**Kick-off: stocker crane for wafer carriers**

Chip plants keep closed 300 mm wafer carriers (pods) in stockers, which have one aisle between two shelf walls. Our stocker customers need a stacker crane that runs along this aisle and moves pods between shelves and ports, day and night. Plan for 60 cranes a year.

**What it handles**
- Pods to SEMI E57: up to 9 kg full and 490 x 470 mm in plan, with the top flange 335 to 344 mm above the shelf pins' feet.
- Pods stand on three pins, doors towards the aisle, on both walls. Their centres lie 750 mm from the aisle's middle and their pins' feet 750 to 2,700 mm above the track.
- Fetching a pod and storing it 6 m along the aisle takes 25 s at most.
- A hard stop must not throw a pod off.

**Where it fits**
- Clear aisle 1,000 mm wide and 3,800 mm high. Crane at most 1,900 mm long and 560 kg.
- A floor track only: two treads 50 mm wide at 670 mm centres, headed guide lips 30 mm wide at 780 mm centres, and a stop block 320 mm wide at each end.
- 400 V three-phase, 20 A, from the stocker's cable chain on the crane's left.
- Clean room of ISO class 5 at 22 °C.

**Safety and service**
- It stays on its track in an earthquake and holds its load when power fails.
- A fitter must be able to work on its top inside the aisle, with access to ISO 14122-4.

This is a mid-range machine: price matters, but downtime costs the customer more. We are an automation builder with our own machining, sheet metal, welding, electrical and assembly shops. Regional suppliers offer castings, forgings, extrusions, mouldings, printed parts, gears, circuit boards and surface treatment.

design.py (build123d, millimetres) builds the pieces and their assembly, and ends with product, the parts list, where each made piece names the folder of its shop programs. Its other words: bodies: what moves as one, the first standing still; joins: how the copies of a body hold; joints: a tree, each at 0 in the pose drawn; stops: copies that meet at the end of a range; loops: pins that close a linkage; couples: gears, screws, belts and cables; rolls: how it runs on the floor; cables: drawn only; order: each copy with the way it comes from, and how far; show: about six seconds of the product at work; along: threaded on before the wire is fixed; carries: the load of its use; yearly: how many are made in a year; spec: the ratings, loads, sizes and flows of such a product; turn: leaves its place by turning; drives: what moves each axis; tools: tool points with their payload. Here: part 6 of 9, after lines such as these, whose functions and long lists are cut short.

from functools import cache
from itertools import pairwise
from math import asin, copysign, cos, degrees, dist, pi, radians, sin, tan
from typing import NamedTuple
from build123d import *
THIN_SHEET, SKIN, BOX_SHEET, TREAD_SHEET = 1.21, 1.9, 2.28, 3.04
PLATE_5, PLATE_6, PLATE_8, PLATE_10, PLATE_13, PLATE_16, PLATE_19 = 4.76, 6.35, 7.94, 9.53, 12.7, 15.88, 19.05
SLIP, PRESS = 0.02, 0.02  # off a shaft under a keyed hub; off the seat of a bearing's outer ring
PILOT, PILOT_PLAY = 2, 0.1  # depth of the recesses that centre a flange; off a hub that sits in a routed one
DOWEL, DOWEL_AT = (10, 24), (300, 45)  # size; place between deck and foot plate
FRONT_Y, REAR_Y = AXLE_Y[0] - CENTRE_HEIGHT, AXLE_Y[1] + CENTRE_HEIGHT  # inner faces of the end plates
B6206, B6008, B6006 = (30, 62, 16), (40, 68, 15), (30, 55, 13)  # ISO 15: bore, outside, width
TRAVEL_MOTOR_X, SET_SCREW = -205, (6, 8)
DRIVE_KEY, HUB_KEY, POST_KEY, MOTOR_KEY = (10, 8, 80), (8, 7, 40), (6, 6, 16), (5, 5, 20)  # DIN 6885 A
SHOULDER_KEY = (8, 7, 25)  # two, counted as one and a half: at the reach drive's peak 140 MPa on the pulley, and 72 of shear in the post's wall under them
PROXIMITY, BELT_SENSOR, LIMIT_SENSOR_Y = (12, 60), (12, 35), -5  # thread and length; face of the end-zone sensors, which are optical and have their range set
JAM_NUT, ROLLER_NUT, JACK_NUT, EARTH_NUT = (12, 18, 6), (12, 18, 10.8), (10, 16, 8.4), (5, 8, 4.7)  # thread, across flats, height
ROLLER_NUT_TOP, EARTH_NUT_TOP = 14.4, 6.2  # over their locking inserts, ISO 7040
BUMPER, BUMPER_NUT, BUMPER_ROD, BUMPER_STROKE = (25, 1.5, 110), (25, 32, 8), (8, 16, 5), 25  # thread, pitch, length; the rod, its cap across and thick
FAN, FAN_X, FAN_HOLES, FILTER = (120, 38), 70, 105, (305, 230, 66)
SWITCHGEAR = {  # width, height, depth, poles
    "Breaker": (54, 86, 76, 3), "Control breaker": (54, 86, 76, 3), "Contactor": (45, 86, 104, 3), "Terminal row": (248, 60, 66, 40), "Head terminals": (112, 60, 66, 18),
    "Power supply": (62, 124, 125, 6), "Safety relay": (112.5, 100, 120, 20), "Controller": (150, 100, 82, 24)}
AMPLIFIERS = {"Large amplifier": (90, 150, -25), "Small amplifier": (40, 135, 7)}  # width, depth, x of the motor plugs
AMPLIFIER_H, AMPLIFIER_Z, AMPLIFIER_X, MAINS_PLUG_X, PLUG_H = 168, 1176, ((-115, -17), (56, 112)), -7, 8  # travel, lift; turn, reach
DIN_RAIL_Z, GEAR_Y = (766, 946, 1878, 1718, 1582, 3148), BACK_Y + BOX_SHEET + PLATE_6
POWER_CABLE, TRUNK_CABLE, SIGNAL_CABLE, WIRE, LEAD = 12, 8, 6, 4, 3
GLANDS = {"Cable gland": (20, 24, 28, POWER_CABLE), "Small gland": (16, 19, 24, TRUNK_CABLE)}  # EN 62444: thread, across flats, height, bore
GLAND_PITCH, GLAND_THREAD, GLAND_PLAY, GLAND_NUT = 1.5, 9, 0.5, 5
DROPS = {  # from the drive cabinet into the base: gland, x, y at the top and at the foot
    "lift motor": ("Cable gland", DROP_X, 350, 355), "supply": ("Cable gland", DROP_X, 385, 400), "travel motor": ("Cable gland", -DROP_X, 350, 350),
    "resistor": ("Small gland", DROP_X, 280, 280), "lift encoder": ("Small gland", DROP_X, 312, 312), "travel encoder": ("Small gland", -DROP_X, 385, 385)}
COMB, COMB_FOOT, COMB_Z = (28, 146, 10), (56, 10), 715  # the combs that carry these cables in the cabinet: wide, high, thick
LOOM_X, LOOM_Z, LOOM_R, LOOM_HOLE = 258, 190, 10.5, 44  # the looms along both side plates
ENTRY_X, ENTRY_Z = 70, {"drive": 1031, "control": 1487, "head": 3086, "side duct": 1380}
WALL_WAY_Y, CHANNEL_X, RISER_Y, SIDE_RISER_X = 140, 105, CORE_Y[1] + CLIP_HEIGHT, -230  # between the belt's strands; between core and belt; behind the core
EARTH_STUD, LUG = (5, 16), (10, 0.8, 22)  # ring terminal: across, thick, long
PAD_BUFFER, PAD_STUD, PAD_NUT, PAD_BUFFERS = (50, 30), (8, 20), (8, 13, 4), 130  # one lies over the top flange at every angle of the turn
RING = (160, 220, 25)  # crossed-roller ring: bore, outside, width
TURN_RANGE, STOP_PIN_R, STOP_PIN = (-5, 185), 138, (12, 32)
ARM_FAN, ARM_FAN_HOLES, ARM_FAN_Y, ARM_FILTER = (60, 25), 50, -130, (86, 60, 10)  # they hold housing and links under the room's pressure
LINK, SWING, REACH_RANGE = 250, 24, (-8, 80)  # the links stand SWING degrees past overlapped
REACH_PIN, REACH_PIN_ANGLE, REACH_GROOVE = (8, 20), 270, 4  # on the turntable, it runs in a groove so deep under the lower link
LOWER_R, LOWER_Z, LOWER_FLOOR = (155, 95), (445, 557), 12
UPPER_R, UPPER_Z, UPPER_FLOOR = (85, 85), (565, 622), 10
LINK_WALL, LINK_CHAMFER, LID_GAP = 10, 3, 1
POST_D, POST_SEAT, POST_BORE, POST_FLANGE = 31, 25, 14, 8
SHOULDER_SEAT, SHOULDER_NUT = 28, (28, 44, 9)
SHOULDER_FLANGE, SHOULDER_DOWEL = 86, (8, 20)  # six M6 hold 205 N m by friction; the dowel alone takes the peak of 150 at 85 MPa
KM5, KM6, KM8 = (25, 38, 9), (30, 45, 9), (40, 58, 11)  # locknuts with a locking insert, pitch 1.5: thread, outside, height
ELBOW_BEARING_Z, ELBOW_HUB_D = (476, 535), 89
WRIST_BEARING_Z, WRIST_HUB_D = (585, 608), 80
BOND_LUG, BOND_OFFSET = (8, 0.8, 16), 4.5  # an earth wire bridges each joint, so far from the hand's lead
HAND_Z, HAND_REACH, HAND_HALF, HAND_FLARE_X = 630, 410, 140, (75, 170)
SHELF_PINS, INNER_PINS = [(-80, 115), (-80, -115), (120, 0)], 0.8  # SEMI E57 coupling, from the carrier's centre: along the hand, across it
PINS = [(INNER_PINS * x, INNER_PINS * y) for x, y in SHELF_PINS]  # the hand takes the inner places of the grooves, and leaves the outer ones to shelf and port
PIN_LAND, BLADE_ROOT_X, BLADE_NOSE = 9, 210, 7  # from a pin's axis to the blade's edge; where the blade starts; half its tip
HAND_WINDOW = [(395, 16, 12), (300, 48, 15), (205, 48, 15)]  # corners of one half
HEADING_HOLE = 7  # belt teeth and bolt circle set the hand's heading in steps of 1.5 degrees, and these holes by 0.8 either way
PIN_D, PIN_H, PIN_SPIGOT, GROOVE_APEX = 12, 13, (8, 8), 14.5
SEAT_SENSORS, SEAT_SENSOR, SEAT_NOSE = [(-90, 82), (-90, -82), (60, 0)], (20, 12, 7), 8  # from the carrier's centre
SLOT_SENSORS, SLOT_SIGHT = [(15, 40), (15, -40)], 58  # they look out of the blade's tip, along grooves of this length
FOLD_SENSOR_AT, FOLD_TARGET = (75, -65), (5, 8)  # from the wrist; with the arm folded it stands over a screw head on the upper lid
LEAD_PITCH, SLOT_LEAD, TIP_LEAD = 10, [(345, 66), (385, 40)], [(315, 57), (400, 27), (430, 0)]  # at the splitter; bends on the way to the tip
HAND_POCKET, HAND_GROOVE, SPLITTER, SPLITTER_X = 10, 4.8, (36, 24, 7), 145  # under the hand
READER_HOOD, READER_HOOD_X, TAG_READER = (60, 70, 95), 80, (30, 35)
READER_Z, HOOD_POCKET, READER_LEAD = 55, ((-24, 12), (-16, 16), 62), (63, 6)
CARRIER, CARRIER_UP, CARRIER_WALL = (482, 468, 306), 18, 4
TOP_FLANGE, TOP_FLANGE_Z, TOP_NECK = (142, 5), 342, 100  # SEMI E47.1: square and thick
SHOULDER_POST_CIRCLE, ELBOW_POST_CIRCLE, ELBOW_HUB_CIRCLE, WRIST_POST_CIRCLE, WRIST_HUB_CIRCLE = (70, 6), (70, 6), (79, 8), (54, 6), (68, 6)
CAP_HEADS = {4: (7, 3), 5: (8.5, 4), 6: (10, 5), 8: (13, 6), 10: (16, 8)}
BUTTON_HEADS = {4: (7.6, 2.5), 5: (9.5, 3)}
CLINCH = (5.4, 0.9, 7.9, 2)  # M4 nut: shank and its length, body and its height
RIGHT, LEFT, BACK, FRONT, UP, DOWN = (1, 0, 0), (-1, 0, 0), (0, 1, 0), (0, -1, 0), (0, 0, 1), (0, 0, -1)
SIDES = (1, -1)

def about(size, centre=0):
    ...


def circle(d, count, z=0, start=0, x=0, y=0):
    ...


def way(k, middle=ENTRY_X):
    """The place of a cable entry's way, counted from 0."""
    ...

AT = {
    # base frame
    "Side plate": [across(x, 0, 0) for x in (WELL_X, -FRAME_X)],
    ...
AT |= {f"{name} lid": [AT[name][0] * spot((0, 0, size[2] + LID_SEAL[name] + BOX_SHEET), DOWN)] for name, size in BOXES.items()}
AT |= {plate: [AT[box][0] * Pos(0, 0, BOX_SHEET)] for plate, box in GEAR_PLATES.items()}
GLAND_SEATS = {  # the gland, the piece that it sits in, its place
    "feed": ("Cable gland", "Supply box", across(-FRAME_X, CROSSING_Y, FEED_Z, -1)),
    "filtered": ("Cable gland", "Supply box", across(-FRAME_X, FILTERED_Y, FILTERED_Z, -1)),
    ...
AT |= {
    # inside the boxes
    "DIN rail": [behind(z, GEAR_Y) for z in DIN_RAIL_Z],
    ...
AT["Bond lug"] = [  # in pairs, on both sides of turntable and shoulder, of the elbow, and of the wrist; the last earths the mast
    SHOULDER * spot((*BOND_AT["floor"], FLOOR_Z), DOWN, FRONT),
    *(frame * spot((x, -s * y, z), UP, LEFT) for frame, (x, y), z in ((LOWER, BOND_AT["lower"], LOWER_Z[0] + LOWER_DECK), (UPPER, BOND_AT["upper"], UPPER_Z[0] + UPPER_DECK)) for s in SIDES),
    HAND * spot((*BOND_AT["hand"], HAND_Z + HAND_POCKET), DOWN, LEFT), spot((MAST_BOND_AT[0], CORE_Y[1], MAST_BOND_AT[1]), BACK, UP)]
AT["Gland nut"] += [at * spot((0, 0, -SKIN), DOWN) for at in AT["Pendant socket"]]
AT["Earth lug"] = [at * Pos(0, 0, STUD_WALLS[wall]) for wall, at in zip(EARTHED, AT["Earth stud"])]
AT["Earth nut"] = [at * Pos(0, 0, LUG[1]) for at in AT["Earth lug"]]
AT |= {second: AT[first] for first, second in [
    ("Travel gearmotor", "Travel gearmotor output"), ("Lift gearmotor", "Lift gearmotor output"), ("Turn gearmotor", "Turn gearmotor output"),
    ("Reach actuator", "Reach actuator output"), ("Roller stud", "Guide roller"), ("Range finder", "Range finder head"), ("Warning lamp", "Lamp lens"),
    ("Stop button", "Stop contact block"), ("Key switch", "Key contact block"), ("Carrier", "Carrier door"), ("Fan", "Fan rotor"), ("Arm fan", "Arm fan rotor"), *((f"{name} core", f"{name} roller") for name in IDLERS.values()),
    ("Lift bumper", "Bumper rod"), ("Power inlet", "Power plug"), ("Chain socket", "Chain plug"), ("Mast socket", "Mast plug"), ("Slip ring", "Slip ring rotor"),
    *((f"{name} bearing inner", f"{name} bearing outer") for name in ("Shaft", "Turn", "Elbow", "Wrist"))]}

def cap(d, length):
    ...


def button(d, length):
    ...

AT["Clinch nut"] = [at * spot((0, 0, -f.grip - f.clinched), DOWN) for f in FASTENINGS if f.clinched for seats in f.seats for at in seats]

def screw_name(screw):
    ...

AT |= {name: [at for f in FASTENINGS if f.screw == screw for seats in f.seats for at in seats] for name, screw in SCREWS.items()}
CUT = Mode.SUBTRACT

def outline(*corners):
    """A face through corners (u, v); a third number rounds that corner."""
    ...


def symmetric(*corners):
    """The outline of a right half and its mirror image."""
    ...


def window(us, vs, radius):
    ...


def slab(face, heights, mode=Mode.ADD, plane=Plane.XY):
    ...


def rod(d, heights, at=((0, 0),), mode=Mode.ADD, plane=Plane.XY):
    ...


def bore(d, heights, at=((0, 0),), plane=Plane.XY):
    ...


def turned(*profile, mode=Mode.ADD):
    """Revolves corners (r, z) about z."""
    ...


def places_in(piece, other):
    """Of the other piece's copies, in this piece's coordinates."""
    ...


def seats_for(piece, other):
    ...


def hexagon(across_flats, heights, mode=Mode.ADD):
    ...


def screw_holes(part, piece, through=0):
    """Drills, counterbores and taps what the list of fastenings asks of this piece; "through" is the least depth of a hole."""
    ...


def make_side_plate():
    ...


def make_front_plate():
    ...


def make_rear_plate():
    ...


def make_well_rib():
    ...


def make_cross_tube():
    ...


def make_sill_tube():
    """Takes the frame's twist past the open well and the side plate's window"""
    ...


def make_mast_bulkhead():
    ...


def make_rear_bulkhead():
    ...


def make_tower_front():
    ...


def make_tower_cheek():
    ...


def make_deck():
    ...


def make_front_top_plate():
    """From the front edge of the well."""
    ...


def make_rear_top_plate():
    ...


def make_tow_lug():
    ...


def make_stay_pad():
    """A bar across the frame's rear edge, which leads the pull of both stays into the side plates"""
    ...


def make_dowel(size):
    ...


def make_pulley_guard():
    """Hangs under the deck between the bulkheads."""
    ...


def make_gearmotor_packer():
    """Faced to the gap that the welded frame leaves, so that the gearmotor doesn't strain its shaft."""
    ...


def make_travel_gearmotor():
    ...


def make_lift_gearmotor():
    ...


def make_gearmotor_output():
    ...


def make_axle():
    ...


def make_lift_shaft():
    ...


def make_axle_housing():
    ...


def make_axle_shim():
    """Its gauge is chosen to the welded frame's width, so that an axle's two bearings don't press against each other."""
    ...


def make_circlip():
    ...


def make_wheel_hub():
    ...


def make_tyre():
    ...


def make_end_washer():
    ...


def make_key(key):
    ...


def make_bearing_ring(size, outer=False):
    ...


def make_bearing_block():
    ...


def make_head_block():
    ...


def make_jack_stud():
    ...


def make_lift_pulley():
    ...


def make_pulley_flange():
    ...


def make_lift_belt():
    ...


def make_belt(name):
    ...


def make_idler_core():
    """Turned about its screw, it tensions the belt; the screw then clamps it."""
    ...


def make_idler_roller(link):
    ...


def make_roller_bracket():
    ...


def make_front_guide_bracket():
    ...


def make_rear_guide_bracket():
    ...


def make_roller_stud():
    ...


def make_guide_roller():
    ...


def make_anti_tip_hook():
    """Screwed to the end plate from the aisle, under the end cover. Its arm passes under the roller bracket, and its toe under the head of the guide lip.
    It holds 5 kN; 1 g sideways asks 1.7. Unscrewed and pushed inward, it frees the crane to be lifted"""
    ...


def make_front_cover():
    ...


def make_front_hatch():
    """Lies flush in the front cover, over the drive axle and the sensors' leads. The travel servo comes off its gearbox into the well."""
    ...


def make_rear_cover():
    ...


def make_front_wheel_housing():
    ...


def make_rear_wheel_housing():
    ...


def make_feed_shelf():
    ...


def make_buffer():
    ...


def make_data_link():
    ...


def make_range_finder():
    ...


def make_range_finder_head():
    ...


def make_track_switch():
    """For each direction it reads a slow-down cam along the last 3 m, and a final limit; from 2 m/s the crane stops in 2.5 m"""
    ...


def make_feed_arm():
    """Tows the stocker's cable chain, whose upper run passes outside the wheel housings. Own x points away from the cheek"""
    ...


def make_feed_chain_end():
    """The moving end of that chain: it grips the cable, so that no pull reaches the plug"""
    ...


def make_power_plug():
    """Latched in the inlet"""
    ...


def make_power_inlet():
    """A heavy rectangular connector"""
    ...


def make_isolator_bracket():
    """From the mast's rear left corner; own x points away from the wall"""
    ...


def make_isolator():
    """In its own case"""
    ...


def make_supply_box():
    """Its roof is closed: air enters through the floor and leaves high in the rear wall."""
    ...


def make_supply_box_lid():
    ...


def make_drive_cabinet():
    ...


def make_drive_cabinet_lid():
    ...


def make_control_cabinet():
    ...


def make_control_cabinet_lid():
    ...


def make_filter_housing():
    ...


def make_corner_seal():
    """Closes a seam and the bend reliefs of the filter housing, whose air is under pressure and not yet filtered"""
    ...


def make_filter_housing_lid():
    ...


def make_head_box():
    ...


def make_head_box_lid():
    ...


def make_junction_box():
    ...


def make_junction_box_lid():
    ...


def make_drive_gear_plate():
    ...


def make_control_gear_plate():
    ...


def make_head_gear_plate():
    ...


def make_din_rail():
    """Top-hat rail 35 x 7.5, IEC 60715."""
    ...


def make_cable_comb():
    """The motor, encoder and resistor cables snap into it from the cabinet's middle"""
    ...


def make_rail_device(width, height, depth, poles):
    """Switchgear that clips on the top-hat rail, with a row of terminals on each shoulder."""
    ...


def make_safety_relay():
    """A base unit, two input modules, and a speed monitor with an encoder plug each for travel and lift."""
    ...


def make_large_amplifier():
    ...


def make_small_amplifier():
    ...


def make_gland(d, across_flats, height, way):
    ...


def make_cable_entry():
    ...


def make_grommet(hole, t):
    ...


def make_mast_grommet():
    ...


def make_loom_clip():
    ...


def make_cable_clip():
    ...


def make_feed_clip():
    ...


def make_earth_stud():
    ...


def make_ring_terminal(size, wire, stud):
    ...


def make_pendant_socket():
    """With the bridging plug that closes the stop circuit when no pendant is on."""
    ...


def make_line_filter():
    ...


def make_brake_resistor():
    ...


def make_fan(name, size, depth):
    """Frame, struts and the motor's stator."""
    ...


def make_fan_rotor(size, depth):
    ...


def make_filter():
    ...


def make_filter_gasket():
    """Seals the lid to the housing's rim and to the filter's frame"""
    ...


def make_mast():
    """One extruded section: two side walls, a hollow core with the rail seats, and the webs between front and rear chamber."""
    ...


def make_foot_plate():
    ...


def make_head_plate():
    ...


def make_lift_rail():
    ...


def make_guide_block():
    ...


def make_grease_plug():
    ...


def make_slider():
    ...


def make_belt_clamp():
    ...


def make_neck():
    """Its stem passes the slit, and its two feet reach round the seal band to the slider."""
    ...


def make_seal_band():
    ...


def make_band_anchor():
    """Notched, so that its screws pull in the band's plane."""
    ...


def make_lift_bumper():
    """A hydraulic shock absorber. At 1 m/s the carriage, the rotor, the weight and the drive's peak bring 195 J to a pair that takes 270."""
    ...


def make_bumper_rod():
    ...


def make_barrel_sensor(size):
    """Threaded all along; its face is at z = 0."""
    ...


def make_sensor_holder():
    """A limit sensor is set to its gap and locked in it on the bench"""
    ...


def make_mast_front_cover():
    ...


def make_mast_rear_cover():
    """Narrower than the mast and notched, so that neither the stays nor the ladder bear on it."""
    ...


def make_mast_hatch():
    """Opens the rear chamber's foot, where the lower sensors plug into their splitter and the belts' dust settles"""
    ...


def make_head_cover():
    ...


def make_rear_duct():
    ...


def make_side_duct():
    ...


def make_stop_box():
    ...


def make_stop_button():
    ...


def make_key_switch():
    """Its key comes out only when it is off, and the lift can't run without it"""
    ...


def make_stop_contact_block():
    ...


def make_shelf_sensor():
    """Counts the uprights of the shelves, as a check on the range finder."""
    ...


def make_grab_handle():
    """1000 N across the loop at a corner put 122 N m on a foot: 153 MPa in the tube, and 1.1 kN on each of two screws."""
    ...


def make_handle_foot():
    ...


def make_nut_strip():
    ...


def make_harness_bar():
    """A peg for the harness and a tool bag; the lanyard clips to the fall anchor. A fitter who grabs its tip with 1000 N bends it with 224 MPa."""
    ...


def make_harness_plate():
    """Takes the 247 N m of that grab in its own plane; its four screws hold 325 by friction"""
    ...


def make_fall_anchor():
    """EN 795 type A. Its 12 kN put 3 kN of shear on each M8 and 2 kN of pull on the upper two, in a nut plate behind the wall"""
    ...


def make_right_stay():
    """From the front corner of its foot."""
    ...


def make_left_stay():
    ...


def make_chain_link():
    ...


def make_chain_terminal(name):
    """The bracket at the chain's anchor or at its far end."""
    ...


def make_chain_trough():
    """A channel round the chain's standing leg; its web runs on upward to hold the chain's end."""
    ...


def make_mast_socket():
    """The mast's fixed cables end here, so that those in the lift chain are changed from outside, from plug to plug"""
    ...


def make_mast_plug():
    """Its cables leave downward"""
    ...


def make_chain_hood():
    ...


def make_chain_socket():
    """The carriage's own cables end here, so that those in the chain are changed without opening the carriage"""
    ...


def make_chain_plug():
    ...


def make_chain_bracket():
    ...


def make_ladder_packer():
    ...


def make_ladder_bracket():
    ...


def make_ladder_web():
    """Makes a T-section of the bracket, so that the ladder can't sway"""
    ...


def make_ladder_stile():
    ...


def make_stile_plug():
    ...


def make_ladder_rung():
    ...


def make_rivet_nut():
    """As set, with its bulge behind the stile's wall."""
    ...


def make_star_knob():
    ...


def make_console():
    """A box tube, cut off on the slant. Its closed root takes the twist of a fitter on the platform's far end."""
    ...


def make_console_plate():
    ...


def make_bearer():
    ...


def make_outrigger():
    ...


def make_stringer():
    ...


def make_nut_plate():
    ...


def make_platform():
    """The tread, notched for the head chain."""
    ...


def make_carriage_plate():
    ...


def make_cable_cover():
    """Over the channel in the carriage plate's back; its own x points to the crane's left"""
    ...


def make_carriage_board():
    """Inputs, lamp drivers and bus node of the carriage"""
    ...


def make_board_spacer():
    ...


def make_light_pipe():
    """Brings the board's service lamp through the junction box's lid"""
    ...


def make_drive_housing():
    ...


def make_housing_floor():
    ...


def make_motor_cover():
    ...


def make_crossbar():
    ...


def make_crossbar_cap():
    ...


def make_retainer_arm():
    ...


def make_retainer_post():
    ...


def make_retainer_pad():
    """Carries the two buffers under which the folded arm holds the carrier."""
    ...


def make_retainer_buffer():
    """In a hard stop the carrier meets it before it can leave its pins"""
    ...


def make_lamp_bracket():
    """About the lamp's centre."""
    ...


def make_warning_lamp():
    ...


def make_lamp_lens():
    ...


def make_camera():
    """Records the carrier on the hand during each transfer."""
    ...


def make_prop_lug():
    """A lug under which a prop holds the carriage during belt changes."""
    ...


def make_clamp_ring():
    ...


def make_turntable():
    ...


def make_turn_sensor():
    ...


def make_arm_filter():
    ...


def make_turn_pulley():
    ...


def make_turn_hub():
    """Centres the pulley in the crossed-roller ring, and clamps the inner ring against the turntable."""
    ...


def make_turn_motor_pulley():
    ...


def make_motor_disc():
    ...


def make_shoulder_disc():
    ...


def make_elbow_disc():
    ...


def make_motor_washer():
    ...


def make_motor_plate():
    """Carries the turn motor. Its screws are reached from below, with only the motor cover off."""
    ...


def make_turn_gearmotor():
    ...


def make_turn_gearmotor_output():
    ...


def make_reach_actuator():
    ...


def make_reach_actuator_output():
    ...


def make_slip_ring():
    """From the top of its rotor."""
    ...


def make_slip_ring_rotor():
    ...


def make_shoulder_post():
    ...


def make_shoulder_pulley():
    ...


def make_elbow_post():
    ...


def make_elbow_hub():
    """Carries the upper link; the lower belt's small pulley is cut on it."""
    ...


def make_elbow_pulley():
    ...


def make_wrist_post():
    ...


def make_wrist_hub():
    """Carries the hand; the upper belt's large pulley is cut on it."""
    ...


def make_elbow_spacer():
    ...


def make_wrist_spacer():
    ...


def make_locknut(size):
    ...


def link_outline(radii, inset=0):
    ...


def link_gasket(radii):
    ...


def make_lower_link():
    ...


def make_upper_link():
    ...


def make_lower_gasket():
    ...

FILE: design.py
def make_upper_gasket():
    with BuildPart() as part:
        link_gasket(UPPER_R)
        screw_holes(part, "Upper gasket")
    return part.part


def make_lower_lid():
    with BuildPart() as part:
        slab(link_outline(LOWER_R), (0, TREAD_SHEET))
        bore(ELBOW_HUB_D + 2 * LID_GAP, (0, TREAD_SHEET), [(LINK, 0)])
        screw_holes(part, "Lower lid")
    return part.part


def make_upper_lid():
    with BuildPart() as part:
        slab(link_outline(UPPER_R), (0, TREAD_SHEET))
        bore(WRIST_HUB_D + 2 * LID_GAP, (0, TREAD_SHEET), [(LINK, 0)])
        with seats_for("Upper lid", "Fold target"):
            bore(FOLD_TARGET[0], (-TREAD_SHEET, 0))
        screw_holes(part, "Upper lid")
    return part.part


def hand_leads():
    """Corners of the way from the splitter to each of the hand's sensors."""
    ends = [tuple((at * Pos(SEAT_SENSOR[0], 0)).position)[:2] for name in ("Seating sensor", "Slot sensor", "Fold sensor") for at in places_in("Hand", name)]
    bends = [(-1, []), (0, []), (1, TIP_LEAD), (0, SLOT_LEAD), (1, [(x, -y) for x, y in SLOT_LEAD]), (-1, [])]
    ways = [(SPLITTER_X + port * LEAD_PITCH, [*corners, end]) for (port, corners), end in zip(bends, ends)]
    return [[(x, copysign(SPLITTER[1] / 2, corners[0][1])), (x, corners[0][1]), *corners] for x, corners in ways]


def hand_pockets():
    """For the lead from the wrist with its splitter, and for each sensor."""
    splitter = window((WRIST_HUB_D / 2 + 4, SPLITTER_X + 24), about(SPLITTER[1] + 2), 5)
    sensors = [Pos(0, 0, -PLATE_19) * at * window((-ahead, SEAT_SENSOR[0] + 4), about(SEAT_SENSOR[1] + 3), 5)
               for name, ahead in (("Seating sensor", 9), ("Slot sensor", SLOT_SIGHT), ("Fold sensor", 9)) for at in places_in("Hand", name)]
    return [window((0, READER_LEAD[0]), about(POST_BORE), 5), splitter, *sensors]


def make_hand():
    """From the wrist, pointing along x. Its blade rises and sinks between the three pins of a shelf or port, 8 clear of each."""
    heel, blade, wide, tip = UPPER_R[1], PINS[0][1] + PIN_LAND, HAND_REACH + PINS[0][0] + PIN_D, HAND_REACH + PINS[2][0] + PIN_LAND
    half = [(-heel, heel, heel - 5), (0, heel, 12), *((x, HAND_HALF, 30) for x in HAND_FLARE_X), (BLADE_ROOT_X, blade, 20), (wide, blade, 12), (tip, BLADE_NOSE, 6)]
    with BuildPart() as part:
        slab(outline(*half, *((c[0], -c[1], *c[2:]) for c in reversed(half))), (0, PLATE_19))
        slab(outline(*((x, -y, r) for x, y, r in reversed(HAND_WINDOW)), *HAND_WINDOW), (0, PLATE_19), CUT)
        bore(WRIST_HUB_D, (0, PILOT))
        bore(KM6[1] + 5, (0, HAND_POCKET))
        for pocket in hand_pockets():
            slab(pocket, (0, HAND_POCKET), CUT)
        for corners in hand_leads():  # the leads are potted in these grooves
            with BuildSketch():
                with BuildLine(mode=Mode.PRIVATE) as path:
                    FilletPolyline(corners, radius=10)
                SlotArc(path.wire(), HAND_GROOVE)
            extrude(amount=HAND_POCKET, dir=UP, mode=CUT)
        bore(12, (0, PLATE_19), [READER_LEAD])
        bore(HEADING_HOLE, (0, PLATE_19), circle(*WRIST_HUB_CIRCLE, start=30))
        with seats_for("Hand", "Coupling pin"):
            bore(PIN_SPIGOT[0], (-PIN_SPIGOT[1] - 0.5, 0))
        with seats_for("Hand", "Seating sensor"):
            bore(SEAT_NOSE + 0.2, (-PLATE_19, 0))
        screw_holes(part, "Hand", through=PLATE_19 - HAND_POCKET)
    return part.part

def make_coupling_pin():
    """SEMI E57: the crown bears at 45 degrees in a groove whose apex is 14.5 over the pin's foot."""
    r, crown, spigot = PIN_D / 2, 10, (PIN_SPIGOT[0] - SLIP) / 2
    start = GROOVE_APEX - (r - crown) - crown * 2**0.5
    tip = r - crown + (crown**2 - (PIN_H - start) ** 2) ** 0.5
    with BuildPart() as part:
        with BuildSketch(Plane.XZ):
            with BuildLine():
                Polyline((tip, PIN_H), (0, PIN_H), (0, -PIN_SPIGOT[1]), (spigot, -PIN_SPIGOT[1]), (spigot, 0), (r, 0), (r, start))
                RadiusArc((r, start), (tip, PIN_H), -crown)
            make_face()
        revolve(axis=Axis.Z)
        screw_holes(part, "Coupling pin")
    return part.part


def make_reader_hood():
    length, width, height = READER_HOOD
    with BuildPart() as part:
        slab(symmetric((width / 2, 0), (width / 2, height, 22)), about(length), plane=Plane.YZ)
        with seats_for("Reader hood", "Tag reader"):
            bore(TAG_READER[0], (-TAG_READER[1] - 4, 0))
        slab(window(*HOOD_POCKET[:2], 10), (0, HOOD_POCKET[2]), CUT)
        bore(SET_SCREW[0], (-SET_SCREW[1] - 1, width / 2), plane=Plane(places_in("Reader hood", "Set screw")[2]))
        screw_holes(part, "Reader hood")
    return part.part


def make_seating_sensor():
    """It lies under the hand and looks up through it."""
    top = HAND_POCKET - PLATE_19
    with BuildPart() as part:
        slab(window((-6, SEAT_SENSOR[0]), about(SEAT_SENSOR[1]), 2), (top - SEAT_SENSOR[2], top))
        rod(SEAT_NOSE, (top, 0))
        screw_holes(part, "Seating sensor")
    return part.part


def make_fold_sensor():
    """It lies under the hand and looks down. It reads the wrist's own angle, and so loses its target if either belt fails"""
    top = HAND_POCKET - PLATE_19
    with BuildPart() as part:
        slab(window((-6, SEAT_SENSOR[0]), about(SEAT_SENSOR[1]), 2), (top - SEAT_SENSOR[2], top))
        rod(SEAT_NOSE, (-PLATE_19, top))
        screw_holes(part, "Fold sensor")
    return part.part


def make_slot_sensor():
    """It lies under the hand and looks ahead into the shelf, below any carrier on board"""
    top = HAND_POCKET - PLATE_19
    with BuildPart() as part:
        slab(window((-6, SEAT_SENSOR[0]), about(SEAT_SENSOR[1]), 2), (top - SEAT_SENSOR[2], top))
        bore(5, (-6, -5.5), [(0, top - SEAT_SENSOR[2] / 2)], Plane.YZ)
        screw_holes(part, "Slot sensor")
    return part.part


def make_sensor_splitter():
    with BuildPart() as part:
        slab(window(about(SPLITTER[0]), about(SPLITTER[1]), 3), (0, SPLITTER[2]))
        screw_holes(part, "Sensor splitter")
    return part.part


def carrier_door_outline(play=0):
    return window(about(CARRIER[1] - 70 - play), about(CARRIER[2] - 36 - play, CARRIER_UP + CARRIER[2] / 2), 12)


def make_carrier():
    """About the wafers' axis, from the plane of the pins' feet; its door faces the wrist."""
    length, width, height = CARRIER
    top, wall = CARRIER_UP + height, CARRIER_WALL
    with BuildPart() as part:
        slab(window(about(length), about(width), 25), (CARRIER_UP, top))
        fillet(part.edges().group_by(Axis.Z)[0] + part.edges().group_by(Axis.Z)[-1], 8)
        slab(window(about(length - 2 * wall), about(width - 2 * wall), 21), (CARRIER_UP + wall, top - wall), CUT)
        rod(340, (2, CARRIER_UP))  # coupling plate with the radial grooves of SEMI E57
        for pin in SHELF_PINS:
            way = Vector(*pin)
            slab(outline((-GROOVE_APEX, 0), (GROOVE_APEX, 0), (0, GROOVE_APEX)), (0.7 * way.length, way.length + 20), CUT, Plane((0, 0, 0), Vector(UP).cross(way), way))
        slab(window(about(TOP_NECK), about(TOP_NECK), 10), (top, TOP_FLANGE_Z))
        slab(window(about(TOP_FLANGE[0]), about(TOP_FLANGE[0]), 5), (TOP_FLANGE_Z - TOP_FLANGE[1], TOP_FLANGE_Z))
        for y in about(width - 40):  # handles
            slab(symmetric((185, top - 1), (185, top + 30), (205, top + 30), (205, top + 46, 6)), about(16, y), plane=Plane.XZ)
            slab(symmetric((165, top), (165, top + 30, 8)), about(16, y), CUT, Plane.XZ)
        slab(window((-length / 2 - 36, 14 - length / 2), (4 - width / 2, 34 - width / 2), 6), (CARRIER_UP + 8, CARRIER_UP + 58))  # card holder
        slab(carrier_door_outline(), (-length / 2, wall - length / 2), CUT, Plane.YZ)
    return part.part


def make_carrier_door():
    face = -CARRIER[0] / 2
    with BuildPart() as part:
        slab(carrier_door_outline(0.1), (face + 1, face + 16), plane=Plane.YZ)
    return part.part


# ======================================================================== standard fasteners


@cache
def make_screw(head, d, length):
    across_head, key = (CAP_HEADS if head == "Cap" else BUTTON_HEADS)[d]
    r, height, lead = across_head / 2, d if head == "Cap" else 0.55 * d, min(0.12 * d, 0.6)
    crown = [(r, 0.9 * d), (r - 0.1 * d, d)] if head == "Cap" else [(r, 0.15 * height), (0.85 * r, 0.55 * height), (0.45 * r, height)]
    with BuildPart() as part:
        turned((0, -length), (d / 2 - lead, -length), (d / 2, lead - length), (d / 2, 0), (r, 0), *crown, (0, height))
        with BuildSketch(Plane.XY.offset(height)):
            RegularPolygon(key / 2, 6, major_radius=False)
        extrude(amount=-0.55 * height, mode=CUT)
    return part.part


def make_set_screw():
    d, length = SET_SCREW
    with BuildPart() as part:
        turned((0, -length), (d / 2 - 0.6, -length), (d / 2, 0.6 - length), (d / 2, 0), (0, 0))
        with BuildSketch():
            RegularPolygon(d / 4, 6, major_radius=False)
        extrude(amount=-3.5, mode=CUT)
    return part.part


def make_nut(d, across_flats, height):
    with BuildPart() as part:
        hexagon(across_flats, (0, height))
        bore(d, (0, height))
    return part.part


def make_insert_nut(d, across_flats, height, top):
    with BuildPart() as part:
        hexagon(across_flats, (0, height))
        turned((0, height), (0.47 * across_flats, height), (0.4 * across_flats, top), (0, top))
        bore(d, (0, top))
    return part.part


def make_clinch_nut():
    shank, grip, body, height = CLINCH
    with BuildPart() as part:
        turned((2, -grip), (shank / 2, -grip), (shank / 2, 0), (body / 2, 0), (body / 2, height), (2, height))
    return part.part


# ======================================================================== assembly


def placed(name, piece):
    return [at * piece for at in AT[name]]


def placed_screws(screw):
    return placed(screw_name(screw), make_screw(*screw))


if __name__ == "__main__":
    assembly = Compound(children=[
        *placed("Side plate", make_side_plate()),  # Side plate
        *placed("Front plate", make_front_plate()),  # Front plate
        *placed("Rear plate", make_rear_plate()),  # Rear plate
        *placed("Well rib", make_well_rib()),  # Well rib
        *placed("Cross tube", make_cross_tube()),  # Cross tube
        *placed("Sill tube", make_sill_tube()),  # Sill tube
        *placed("Mast bulkhead", make_mast_bulkhead()),  # Mast bulkhead
        *placed("Rear bulkhead", make_rear_bulkhead()),  # Rear bulkhead
        *placed("Tower front", make_tower_front()),  # Tower front
        *placed("Tower cheek", make_tower_cheek()),  # Tower cheek
        *placed("Deck", make_deck()),  # Deck
        *placed("Front top plate", make_front_top_plate()),  # Front top plate
        *placed("Rear top plate", make_rear_top_plate()),  # Rear top plate
        *placed("Tow lug", make_tow_lug()),  # Tow lug
        *placed("Roller bracket", make_roller_bracket()),  # Roller bracket
        *placed("Front guide bracket", make_front_guide_bracket()),  # Front guide bracket
        *placed("Rear guide bracket", make_rear_guide_bracket()),  # Rear guide bracket
        *placed("Anti-tip hook", make_anti_tip_hook()),  # Anti-tip hook
        *placed("Axle", make_axle()),  # Axle
        *placed("Axle housing", make_axle_housing()),  # Axle housing
        *placed("Axle shim", make_axle_shim()),  # Axle shim
        *placed("Gearmotor packer", make_gearmotor_packer()),  # Gearmotor packer
        *placed("Wheel hub", make_wheel_hub()),  # Wheel hub
        *placed("Tyre", make_tyre()),  # Tyre
        *placed("End washer", make_end_washer()),  # End washer
        *placed("Front cover", make_front_cover()),  # Front cover
        *placed("Front hatch", make_front_hatch()),  # Front hatch
        *placed("Rear cover", make_rear_cover()),  # Rear cover
        *placed("Front wheel housing", make_front_wheel_housing()),  # Front wheel housing
        *placed("Rear wheel housing", make_rear_wheel_housing()),  # Rear wheel housing
        *placed("Feed shelf", make_feed_shelf()),  # Feed shelf
        *placed("Supply box", make_supply_box()),  # Supply box
        *placed("Supply box lid", make_supply_box_lid()),  # Supply box lid
        *placed("Foot plate", make_foot_plate()),  # Foot plate
        *placed("Mast", make_mast()),  # Mast
        *placed("Head plate", make_head_plate()),  # Head plate
        *placed("Lift shaft", make_lift_shaft()),  # Lift shaft
        *placed("Bearing block", make_bearing_block()),  # Bearing block
        *placed("Head block", make_head_block()),  # Head block
        *placed("Pulley flange", make_pulley_flange()),  # Pulley flange
        *placed("Lift pulley", make_lift_pulley()),  # Lift pulley
        *placed("Slider", make_slider()),  # Slider
        *placed("Belt clamp", make_belt_clamp()),  # Belt clamp
        *placed("Neck", make_neck()),  # Neck
        *placed("Seal band", make_seal_band()),  # Seal band
        *placed("Band anchor", make_band_anchor()),  # Band anchor
        *placed("Mast front cover", make_mast_front_cover()),  # Mast front cover
        *placed("Mast rear cover", make_mast_rear_cover()),  # Mast rear cover
        *placed("Mast hatch", make_mast_hatch()),  # Mast hatch
        *placed("Sensor holder", make_sensor_holder()),  # Sensor holder
        *placed("Head cover", make_head_cover()),  # Head cover
        *placed("Drive cabinet", make_drive_cabinet()),  # Drive cabinet
        *placed("Drive cabinet lid", make_drive_cabinet_lid()),  # Drive cabinet lid
        *placed("Drive gear plate", make_drive_gear_plate()),  # Drive gear plate
        *placed("Control cabinet", make_control_cabinet()),  # Control cabinet
        *placed("Control cabinet lid", make_control_cabinet_lid()),  # Control cabinet lid
        *placed("Control gear plate", make_control_gear_plate()),  # Control gear plate
        *placed("Filter housing", make_filter_housing()),  # Filter housing
        *placed("Filter housing lid", make_filter_housing_lid()),  # Filter housing lid
        *placed("Head box", make_head_box()),  # Head box
        *placed("Head box lid", make_head_box_lid()),  # Head box lid
        *placed("Rear duct", make_rear_duct()),  # Rear duct
        *placed("Side duct", make_side_duct()),  # Side duct
        *placed("Stop box", make_stop_box()),  # Stop box
        *placed("Harness bar", make_harness_bar()),  # Harness bar
        *placed("Grab handle", make_grab_handle()),  # Grab handle
        *placed("Handle foot", make_handle_foot()),  # Handle foot
        *placed("Harness plate", make_harness_plate()),  # Harness plate
        *placed("Nut strip", make_nut_strip()),  # Nut strip
        *placed("Right stay", make_right_stay()),  # Right stay
        *placed("Left stay", make_left_stay()),  # Left stay
        *placed("Chain trough", make_chain_trough()),  # Chain trough
        *placed("Chain hood", make_chain_hood()),  # Chain hood
        *placed("Ladder bracket", make_ladder_bracket()),  # Ladder bracket
        *placed("Ladder packer", make_ladder_packer()),  # Ladder packer
        *placed("Ladder web", make_ladder_web()),  # Ladder web
        *placed("Ladder stile", make_ladder_stile()),  # Ladder stile
        *placed("Ladder rung", make_ladder_rung()),  # Ladder rung
        *placed("Console", make_console()),  # Console
        *placed("Console plate", make_console_plate()),  # Console plate
        *placed("Bearer", make_bearer()),  # Bearer
        *placed("Outrigger", make_outrigger()),  # Outrigger
        *placed("Platform", make_platform()),  # Platform
        *placed("Carriage plate", make_carriage_plate()),  # Carriage plate
        *placed("Drive housing", make_drive_housing()),  # Drive housing
        *placed("Housing floor", make_housing_floor()),  # Housing floor
        *placed("Motor plate", make_motor_plate()),  # Motor plate
        *placed("Motor cover", make_motor_cover()),  # Motor cover
        *placed("Junction box", make_junction_box()),  # Junction box
        *placed("Junction box lid", make_junction_box_lid()),  # Junction box lid
        *placed("Crossbar", make_crossbar()),  # Crossbar
        *placed("Crossbar cap", make_crossbar_cap()),  # Crossbar cap
        *placed("Lamp bracket", make_lamp_bracket()),  # Lamp bracket
        *placed("Retainer arm", make_retainer_arm()),  # Retainer arm
        *placed("Retainer post", make_retainer_post()),  # Retainer post
        *placed("Retainer pad", make_retainer_pad()),  # Retainer pad
        *placed("Retainer buffer", make_retainer_buffer()),  # Retainer buffer
        *placed("Retainer nut", make_nut(*PAD_NUT)),  # Retainer nut
        *placed("Chain bracket", make_chain_bracket()),  # Chain bracket
        *placed("Chain socket", make_chain_socket()),  # Chain socket
        *placed("Chain plug", make_chain_plug()),  # Chain plug
        *placed("Mast socket", make_mast_socket()),  # Mast socket
        *placed("Mast plug", make_mast_plug()),  # Mast plug
        *placed("Prop lug", make_prop_lug()),  # Prop lug
        *placed("Clamp ring", make_clamp_ring()),  # Clamp ring
        *placed("Turntable", make_turntable()),  # Turntable
        *placed("Turn hub", make_turn_hub()),  # Turn hub
        *placed("Turn pulley", make_turn_pulley()),  # Turn pulley
        *placed("Turn motor pulley", make_turn_motor_pulley()),  # Turn motor pulley
        *placed("Motor washer", make_motor_washer()),  # Motor washer
        *placed("Reach stop pin", make_dowel(REACH_PIN)),  # Reach stop pin
        *placed("Shoulder post", make_shoulder_post()),  # Shoulder post
        *placed("Shoulder pulley", make_shoulder_pulley()),  # Shoulder pulley
        *placed("Lower link", make_lower_link()),  # Lower link
        *placed("Lower gasket", make_lower_gasket()),  # Lower gasket
        *placed("Lower lid", make_lower_lid()),  # Lower lid
        *placed("Elbow post", make_elbow_post()),  # Elbow post
        *placed("Elbow hub", make_elbow_hub()),  # Elbow hub
        *placed("Elbow pulley", make_elbow_pulley()),  # Elbow pulley
        *placed("Upper link", make_upper_link()),  # Upper link
        *placed("Upper gasket", make_upper_gasket()),  # Upper gasket
        *placed("Upper lid", make_upper_lid()),  # Upper lid
        *placed("Wrist post", make_wrist_post()),  # Wrist post
        *placed("Wrist hub", make_wrist_hub()),  # Wrist hub
        *placed("Hand", make_hand()),  # Hand
        *placed("Coupling pin", make_coupling_pin()),  # Coupling pin
        *placed("Reader hood", make_reader_hood()),  # Reader hood
        *placed("Cable cover", make_cable_cover()),  # Cable cover
        *placed("Carriage board", make_carriage_board()),  # Carriage board
        *placed("Motor disc", make_motor_disc()),  # Motor disc
        *placed("Shoulder disc", make_shoulder_disc()),  # Shoulder disc
        *placed("Elbow disc", make_elbow_disc()),  # Elbow disc
        *placed("Stay pad", make_stay_pad()),  # Stay pad
        *placed("Pulley guard", make_pulley_guard()),  # Pulley guard
        *placed("Stringer", make_stringer()),  # Stringer
        *placed("Nut plate", make_nut_plate()),  # Nut plate
        *placed("Head gear plate", make_head_gear_plate()),  # Head gear plate
        *placed("Filter gasket", make_filter_gasket()),  # Filter gasket
        *placed("Circlip", make_circlip()),  # Circlip
        *placed("Stile plug", make_stile_plug()),  # Stile plug
        *placed("Cable entry", make_cable_entry()),  # Cable entry
        *placed("Loom clip", make_loom_clip()),  # Loom clip
        *placed("Cable clip", make_cable_clip()),  # Cable clip
        *placed("Earth stud", make_earth_stud()),  # Earth stud
        *placed("Earth lug", make_ring_terminal(LUG, WIRE, EARTH_STUD[0])),  # Earth lug
        *placed("Bond lug", make_ring_terminal(BOND_LUG, LEAD, 4)),  # Bond lug
        *placed("Earth nut", make_insert_nut(*EARTH_NUT, EARTH_NUT_TOP)),  # Earth nut
        *placed("Sensor nut", make_nut(*JAM_NUT)),  # Sensor nut
        *placed("Deck dowel", make_dowel(DOWEL)),  # Deck dowel
        *placed("Carriage dowel", make_dowel(DOWEL)),  # Carriage dowel
        *placed("Jack stud", make_jack_stud()),  # Jack stud
        *placed("Jack nut", make_nut(*JACK_NUT)),  # Jack nut
        *placed("Small gland", make_gland(*GLANDS["Small gland"])),  # Small gland
        *placed("Small gland nut", make_nut(*GLANDS["Small gland"][:2], GLAND_NUT)),  # Small gland nut
        *placed("Grommet", make_grommet(LOOM_HOLE, PLATE_6)),  # Grommet
        *placed("Bulkhead grommet", make_grommet(LOOM_HOLE, PLATE_10)),  # Bulkhead grommet
        *placed("Mast grommet", make_mast_grommet()),  # Mast grommet
        *placed("Grease plug", make_grease_plug()),  # Grease plug
        *placed("Corner seal", make_corner_seal()),  # Corner seal
        *placed("Rivet nut", make_rivet_nut()),  # Rivet nut
        *placed("Control breaker", make_rail_device(*SWITCHGEAR["Control breaker"])),  # Control breaker
        *placed("Head terminals", make_rail_device(*SWITCHGEAR["Head terminals"])),  # Head terminals
        *placed("Travel gearmotor", make_travel_gearmotor()),  # Travel gearmotor
        *placed("Shaft bearing inner", make_bearing_ring(B6206)),  # Shaft bearing inner
        *placed("Drive key", make_key(DRIVE_KEY)),  # Drive key
        *placed("Hub key", make_key(HUB_KEY)),  # Hub key
        *placed("Roller stud", make_roller_stud()),  # Roller stud
        *placed("Buffer", make_buffer()),  # Buffer
        *placed("Data link", make_data_link()),  # Data link
        *placed("Range finder", make_range_finder()),  # Range finder
        *placed("Proximity sensor", make_barrel_sensor(PROXIMITY)),  # Proximity sensor
        *placed("Power inlet", make_power_inlet()),  # Power inlet
        *placed("Power plug", make_power_plug()),  # Power plug
        *placed("Feed arm", make_feed_arm()),  # Feed arm
        *placed("Feed chain end", make_feed_chain_end()),  # Feed chain end
        *placed("Feed clip", make_feed_clip()),  # Feed clip
        *placed("Track switch", make_track_switch()),  # Track switch
        *placed("Isolator", make_isolator()),  # Isolator
        *placed("Isolator bracket", make_isolator_bracket()),  # Isolator bracket
        *placed("Lift rail", make_lift_rail()),  # Lift rail
        *placed("Guide block", make_guide_block()),  # Guide block
        *placed("Lift gearmotor", make_lift_gearmotor()),  # Lift gearmotor
        *placed("Lift belt", make_lift_belt()),  # Lift belt
        *placed("Lift bumper", make_lift_bumper()),  # Lift bumper
        *placed("Bumper rod", make_bumper_rod()),  # Bumper rod
        *placed("Bumper nut", make_nut(*BUMPER_NUT)),  # Bumper nut
        *placed("Limit sensor", make_barrel_sensor(PROXIMITY)),  # Limit sensor
        *placed("Fall anchor", make_fall_anchor()),  # Fall anchor
        *placed("Stop button", make_stop_button()),  # Stop button
        *placed("Pendant socket", make_pendant_socket()),  # Pendant socket
        *placed("Cable gland", make_gland(*GLANDS["Cable gland"])),  # Cable gland
        *placed("Gland nut", make_nut(*GLANDS["Cable gland"][:2], GLAND_NUT)),  # Gland nut
        *placed("Shelf sensor", make_shelf_sensor()),  # Shelf sensor
        *placed("Lift chain anchor", make_chain_terminal("Lift chain anchor")),  # Lift chain anchor
        *placed("Lift chain link", make_chain_link()),  # Lift chain link
        *placed("Lift chain end", make_chain_terminal("Lift chain end")),  # Lift chain end
        *placed("Head chain anchor", make_chain_terminal("Head chain anchor")),  # Head chain anchor
        *placed("Head chain link", make_chain_link()),  # Head chain link
        *placed("Head chain end", make_chain_terminal("Head chain end")),  # Head chain end
        *placed("Elbow spacer", make_elbow_spacer()),  # Elbow spacer
        *placed("Wrist spacer", make_wrist_spacer()),  # Wrist spacer
        *placed("Set screw", make_set_screw()),  # Set screw
        *placed("Star knob", make_star_knob()),  # Star knob
        *placed("Warning lamp", make_warning_lamp()),  # Warning lamp
        *placed("Camera", make_camera()),  # Camera
        *placed("Turn bearing inner", make_bearing_ring(RING)),  # Turn bearing inner
        *placed("Turn stop pin", make_dowel(STOP_PIN)),  # Turn stop pin
        *placed("Turn sensor", make_turn_sensor()),  # Turn sensor
        *placed("Turn gearmotor", make_turn_gearmotor()),  # Turn gearmotor
        *placed("Motor key", make_key(MOTOR_KEY)),  # Motor key
        *placed("Turn belt", make_belt("Turn")),  # Turn belt
        *placed("Reach actuator", make_reach_actuator()),  # Reach actuator
        *placed("Post key", make_key(POST_KEY)),  # Post key
        *placed("Shoulder key", make_key(SHOULDER_KEY)),  # Shoulder key
        *placed("Slip ring", make_slip_ring()),  # Slip ring
        *placed("Slip ring rotor", make_slip_ring_rotor()),  # Slip ring rotor
        *placed("Pulley locknut", make_locknut(KM5)),  # Pulley locknut
        *placed("Shoulder locknut", make_locknut(SHOULDER_NUT)),  # Shoulder locknut
        *placed("Shoulder dowel", make_dowel(SHOULDER_DOWEL)),  # Shoulder dowel
        *placed("Lower belt", make_belt("Lower")),  # Lower belt
        *placed("Elbow bearing inner", make_bearing_ring(B6008)),  # Elbow bearing inner
        *placed("Elbow locknut", make_locknut(KM8)),  # Elbow locknut
        *placed("Upper belt", make_belt("Upper")),  # Upper belt
        *placed("Wrist bearing inner", make_bearing_ring(B6006)),  # Wrist bearing inner
        *placed("Wrist locknut", make_locknut(KM6)),  # Wrist locknut
        *placed("Seating sensor", make_seating_sensor()),  # Seating sensor
        *placed("Slot sensor", make_slot_sensor()),  # Slot sensor
        *placed("Fold sensor", make_fold_sensor()),  # Fold sensor
        *placed("Fold target", make_screw(*button(*FOLD_TARGET))),  # Fold target
        *placed("Sensor splitter", make_sensor_splitter()),  # Sensor splitter
        *placed("Belt sensor", make_barrel_sensor(BELT_SENSOR)),  # Belt sensor
        *placed("Idler core", make_idler_core()),  # Idler core
        *placed("Idler roller", make_idler_roller("Lower")),  # Idler roller
        *placed("Small idler core", make_idler_core()),  # Small idler core
        *placed("Small idler roller", make_idler_roller("Upper")),  # Small idler roller
        *placed("Board spacer", make_board_spacer()),  # Board spacer
        *placed("Light pipe", make_light_pipe()),  # Light pipe
        *placed("Box entry", make_cable_entry()),  # Box entry
        *placed("Carrier", make_carrier()),  # Carrier
        *placed("DIN rail", make_din_rail()),  # DIN rail
        *placed("Cable comb", make_cable_comb()),  # Cable comb
        *placed("Large amplifier", make_large_amplifier()),  # Large amplifier
        *placed("Small amplifier", make_small_amplifier()),  # Small amplifier
        *placed("Breaker", make_rail_device(*SWITCHGEAR["Breaker"])),  # Breaker
        *placed("Contactor", make_rail_device(*SWITCHGEAR["Contactor"])),  # Contactor
        *placed("Terminal row", make_rail_device(*SWITCHGEAR["Terminal row"])),  # Terminal row
        *placed("Power supply", make_rail_device(*SWITCHGEAR["Power supply"])),  # Power supply
        *placed("Safety relay", make_safety_relay()),  # Safety relay
        *placed("Controller", make_rail_device(*SWITCHGEAR["Controller"])),  # Controller
        *placed("Line filter", make_line_filter()),  # Line filter
        *placed("Brake resistor", make_brake_resistor()),  # Brake resistor
        *placed("Fan", make_fan("Fan", *FAN)),  # Fan
        *placed("Filter", make_filter()),  # Filter
        *placed("Tag reader", make_barrel_sensor(TAG_READER)),  # Tag reader
        *placed("Roller nut", make_insert_nut(*ROLLER_NUT, ROLLER_NUT_TOP)),  # Roller nut
        *placed("Travel gearmotor output", make_gearmotor_output()),  # Travel gearmotor output
        *placed("Lift gearmotor output", make_gearmotor_output()),  # Lift gearmotor output
        *placed("Turn gearmotor output", make_turn_gearmotor_output()),  # Turn gearmotor output
        *placed("Reach actuator output", make_reach_actuator_output()),  # Reach actuator output
        *placed("Guide roller", make_guide_roller()),  # Guide roller
        *placed("Range finder head", make_range_finder_head()),  # Range finder head
        *placed("Lamp lens", make_lamp_lens()),  # Lamp lens
        *placed("Stop contact block", make_stop_contact_block()),  # Stop contact block
        *placed("Key switch", make_key_switch()),  # Key switch
        *placed("Key contact block", make_stop_contact_block()),  # Key contact block
        *placed("Carrier door", make_carrier_door()),  # Carrier door
        *placed("Fan rotor", make_fan_rotor(*FAN)),  # Fan rotor
        *placed("Arm fan", make_fan("Arm fan", *ARM_FAN)),  # Arm fan
        *placed("Arm fan rotor", make_fan_rotor(*ARM_FAN)),  # Arm fan rotor
        *placed("Arm filter", make_arm_filter()),  # Arm filter
        *placed("Shaft bearing outer", make_bearing_ring(B6206, outer=True)),  # Shaft bearing outer
        *placed("Turn bearing outer", make_bearing_ring(RING, outer=True)),  # Turn bearing outer
        *placed("Elbow bearing outer", make_bearing_ring(B6008, outer=True)),  # Elbow bearing outer
        *placed("Wrist bearing outer", make_bearing_ring(B6006, outer=True)),  # Wrist bearing outer
        *placed("Clinch nut", make_clinch_nut()),  # Clinch nut
        *placed_screws(button(4, 6)),  # Button screw M4x6
        *placed_screws(button(4, 8)),  # Button screw M4x8
        *placed_screws(button(4, 10)),  # Button screw M4x10
        *placed_screws(button(4, 12)),  # Button screw M4x12
        *placed_screws(button(5, 8)),  # Button screw M5x8
        *placed_screws(button(5, 10)),  # Button screw M5x10
        *placed_screws(button(5, 16)),  # Button screw M5x16
        *placed_screws(cap(4, 10)),  # Cap screw M4x10
        *placed_screws(cap(4, 12)),  # Cap screw M4x12
        *placed_screws(cap(4, 16)),  # Cap screw M4x16
        *placed_screws(cap(4, 20)),  # Cap screw M4x20
        *placed_screws(cap(4, 30)),  # Cap screw M4x30
        *placed_screws(cap(4, 45)),  # Cap screw M4x45
        *placed_screws(cap(5, 10)),  # Cap screw M5x10
        *placed_screws(cap(5, 12)),  # Cap screw M5x12
        *placed_screws(cap(5, 16)),  # Cap screw M5x16
        *placed_screws(cap(5, 20)),  # Cap screw M5x20
        *placed_screws(cap(5, 25)),  # Cap screw M5x25
        *placed_screws(cap(5, 40)),  # Cap screw M5x40
        *placed_screws(cap(5, 45)),  # Cap screw M5x45
        *placed_screws(cap(5, 50)),  # Cap screw M5x50
        *placed_screws(cap(6, 14)),  # Cap screw M6x14
        *placed_screws(cap(6, 16)),  # Cap screw M6x16
        *placed_screws(cap(6, 20)),  # Cap screw M6x20
        *placed_screws(cap(6, 25)),  # Cap screw M6x25
        *placed_screws(cap(6, 35)),  # Cap screw M6x35
        *placed_screws(cap(6, 40)),  # Cap screw M6x40
        *placed_screws(cap(8, 16)),  # Cap screw M8x16
        *placed_screws(cap(8, 20)),  # Cap screw M8x20
        *placed_screws(cap(8, 25)),  # Cap screw M8x25
        *placed_screws(cap(8, 30)),  # Cap screw M8x30
        *placed_screws(cap(10, 20)),  # Cap screw M10x20
        *placed_screws(cap(10, 30)),  # Cap screw M10x30
        *placed_screws(cap(10, 35)),  # Cap screw M10x35
        *placed_screws(cap(10, 40)),  # Cap screw M10x40
    ])

# ======================================================================== wiring

SHEATHS = {POWER_CABLE: "#77777c plastic", TRUNK_CABLE: "#c8cacc plastic", SIGNAL_CABLE: "#c8cacc plastic", WIRE: "black plastic", LEAD: "black plastic"}
EARTH = "#8db32a plastic"
CABLE_BEND = 3.1  # radius, in diameters


def run(d, *corners, on="base"):
    """Straight lengths between the corners and round bends at them: each point with the way in which the cable runs there."""
    corners = [Vector(corner) for corner in corners]
    ways = [(b - a).normalized() for a, b in pairwise(corners)]
    points = [(corners[0], ways[0])]
    for corner, (come, go) in zip(corners[1:], pairwise(ways)):
        lead = CABLE_BEND * d * tan(radians(come.get_angle(go)) / 2)
        points += [(corner - come * lead, come), (corner + go * lead, go)] if lead > 0.1 else [(corner, go)]
    return [[on, [round(v, 2) for v in point], [round(v, 4) for v in way]] for point, way in [*points, (corners[-1], ways[-1])]]


def cable(d, *corners, on="base", then=(), finish=None):
    return {"d": d, "finish": finish or SHEATHS[d], "through": [*run(d, *corners, on=on), *then]}


def point_on(name, x, y, z, number=1):
    return (AT[name][number - 1] * Pos(x, y, z)).position


def gear(x, z, level):
    """A point in a cabinet, so high over its gear plate."""
    return Vector(x, GEAR_Y + level, z)


def terminal(name, x, side, number=1):
    """Where a wire enters switchgear at this x, from above (side 1) or below."""
    _, height, depth, _ = SWITCHGEAR[name]
    return gear(x, AT[name][number - 1].position.Z + side * height / 2, round(0.7 * depth) - 10)

def plug(axis, level, mains=False):
    """Under the amplifier of an axis."""
    size, k = divmod(("travel", "lift", "turn", "reach").index(axis), 2)
    return gear(AMPLIFIER_X[size][k] + (MAINS_PLUG_X if mains else list(AMPLIFIERS.values())[size][2]), AMPLIFIER_Z - AMPLIFIER_H / 2 - PLUG_H, level)


def moved_to(point, x=None, y=None, z=None):
    return Vector(*(old if new is None else new for old, new in zip(Vector(point), (x, y, z))))


def jog(start, end, lead=18):
    """Leaves and arrives upright."""
    step = Vector(0, 0, lead if end.Z > start.Z else -lead)
    return start, start + step, end - step, end


def bridge(start, end, z):
    return start, moved_to(start, z=z), moved_to(end, z=z), end


def gland(name, inward=False):
    ends = [(GLAND_SEATS[name][2] * Pos(0, 0, z)).position for z in (-GLAND_THREAD, GLANDS[GLAND_SEATS[name][0]][2])]
    return ends[::-1] if inward else ends


def drop(name):
    """From inside the drive cabinet to under the rear top plate."""
    top, foot = gland(f"{name} top"), gland(f"{name} foot", inward=True)
    return [top[0] + Vector(0, 0, 28), top[0], *jog(top[1], foot[0]), foot[1]]


def through_comb(name):
    _, x, y, _ = DROPS[name]
    return Vector(x, y, COMB_Z + 25)


def loom(side, angle, *ys):
    """Along a side plate: in the loom's middle, or at this angle round it, from the inner side upward."""
    r, a = (0, 0) if angle is None else (LOOM_R, radians(angle))
    return [Vector(side * (LOOM_X - r * cos(a)), y, LOOM_Z + r * sin(a)) for y in ys]


def into_loom(name, side, angle):
    corner = loom(side, angle, DROPS[name][3])[0]
    return [*drop(name), moved_to(corner, x=DROPS[name][1]), corner]


def from_mast(entry, end, y=RISER_Y):
    """From the mast's rear chamber, through a cable entry, to the terminal or plug over or under it."""
    return moved_to(end, y=y, z=ENTRY_Z[entry]), moved_to(end, z=ENTRY_Z[entry]), end


def to_controls(x):
    return from_mast("control", terminal("Terminal row", x, -1, 2))


def through_wall(x, z, y=RISER_Y):
    """From beside the mast, between the belt's strands and along the core, into the rear chamber."""
    channel = CHANNEL_X if x > 0 else -CHANNEL_X
    return (x, WALL_WAY_Y, z), (channel, WALL_WAY_Y, z), (channel, y, z)


def up_side_duct(k, angle):
    """Signal cable k of the left loom, from the tower to the control cabinet."""
    x, z, last = SIDE_RISER_X + 15 - 10 * k, way(k, ENTRY_Z["side duct"]), loom(-1, angle, 30)[0]
    return last, moved_to(last, x, WALL_WAY_Y), *through_wall(x, z), (-way(k), RISER_Y, z), *to_controls(-way(k))


def front_sensor(start, y, k):
    angle = 45 * (k - 1)
    corner = loom(-1, angle, y)[0]
    return cable(SIGNAL_CABLE, start, moved_to(start, y=y), moved_to(corner, x=-100), corner, *up_side_duct(k, angle))


def aisle_sensor_lead(k):
    start, end = point_on("Proximity sensor", 0, 0, -PROXIMITY[1], k), point_on("Sensor splitter", 0, 7 * SIDES[k - 1], SPLITTER[2], 2)
    return cable(WIRE, start, moved_to(start, y=FRONT_Y + 30), moved_to(end, y=FRONT_Y + 30), end)
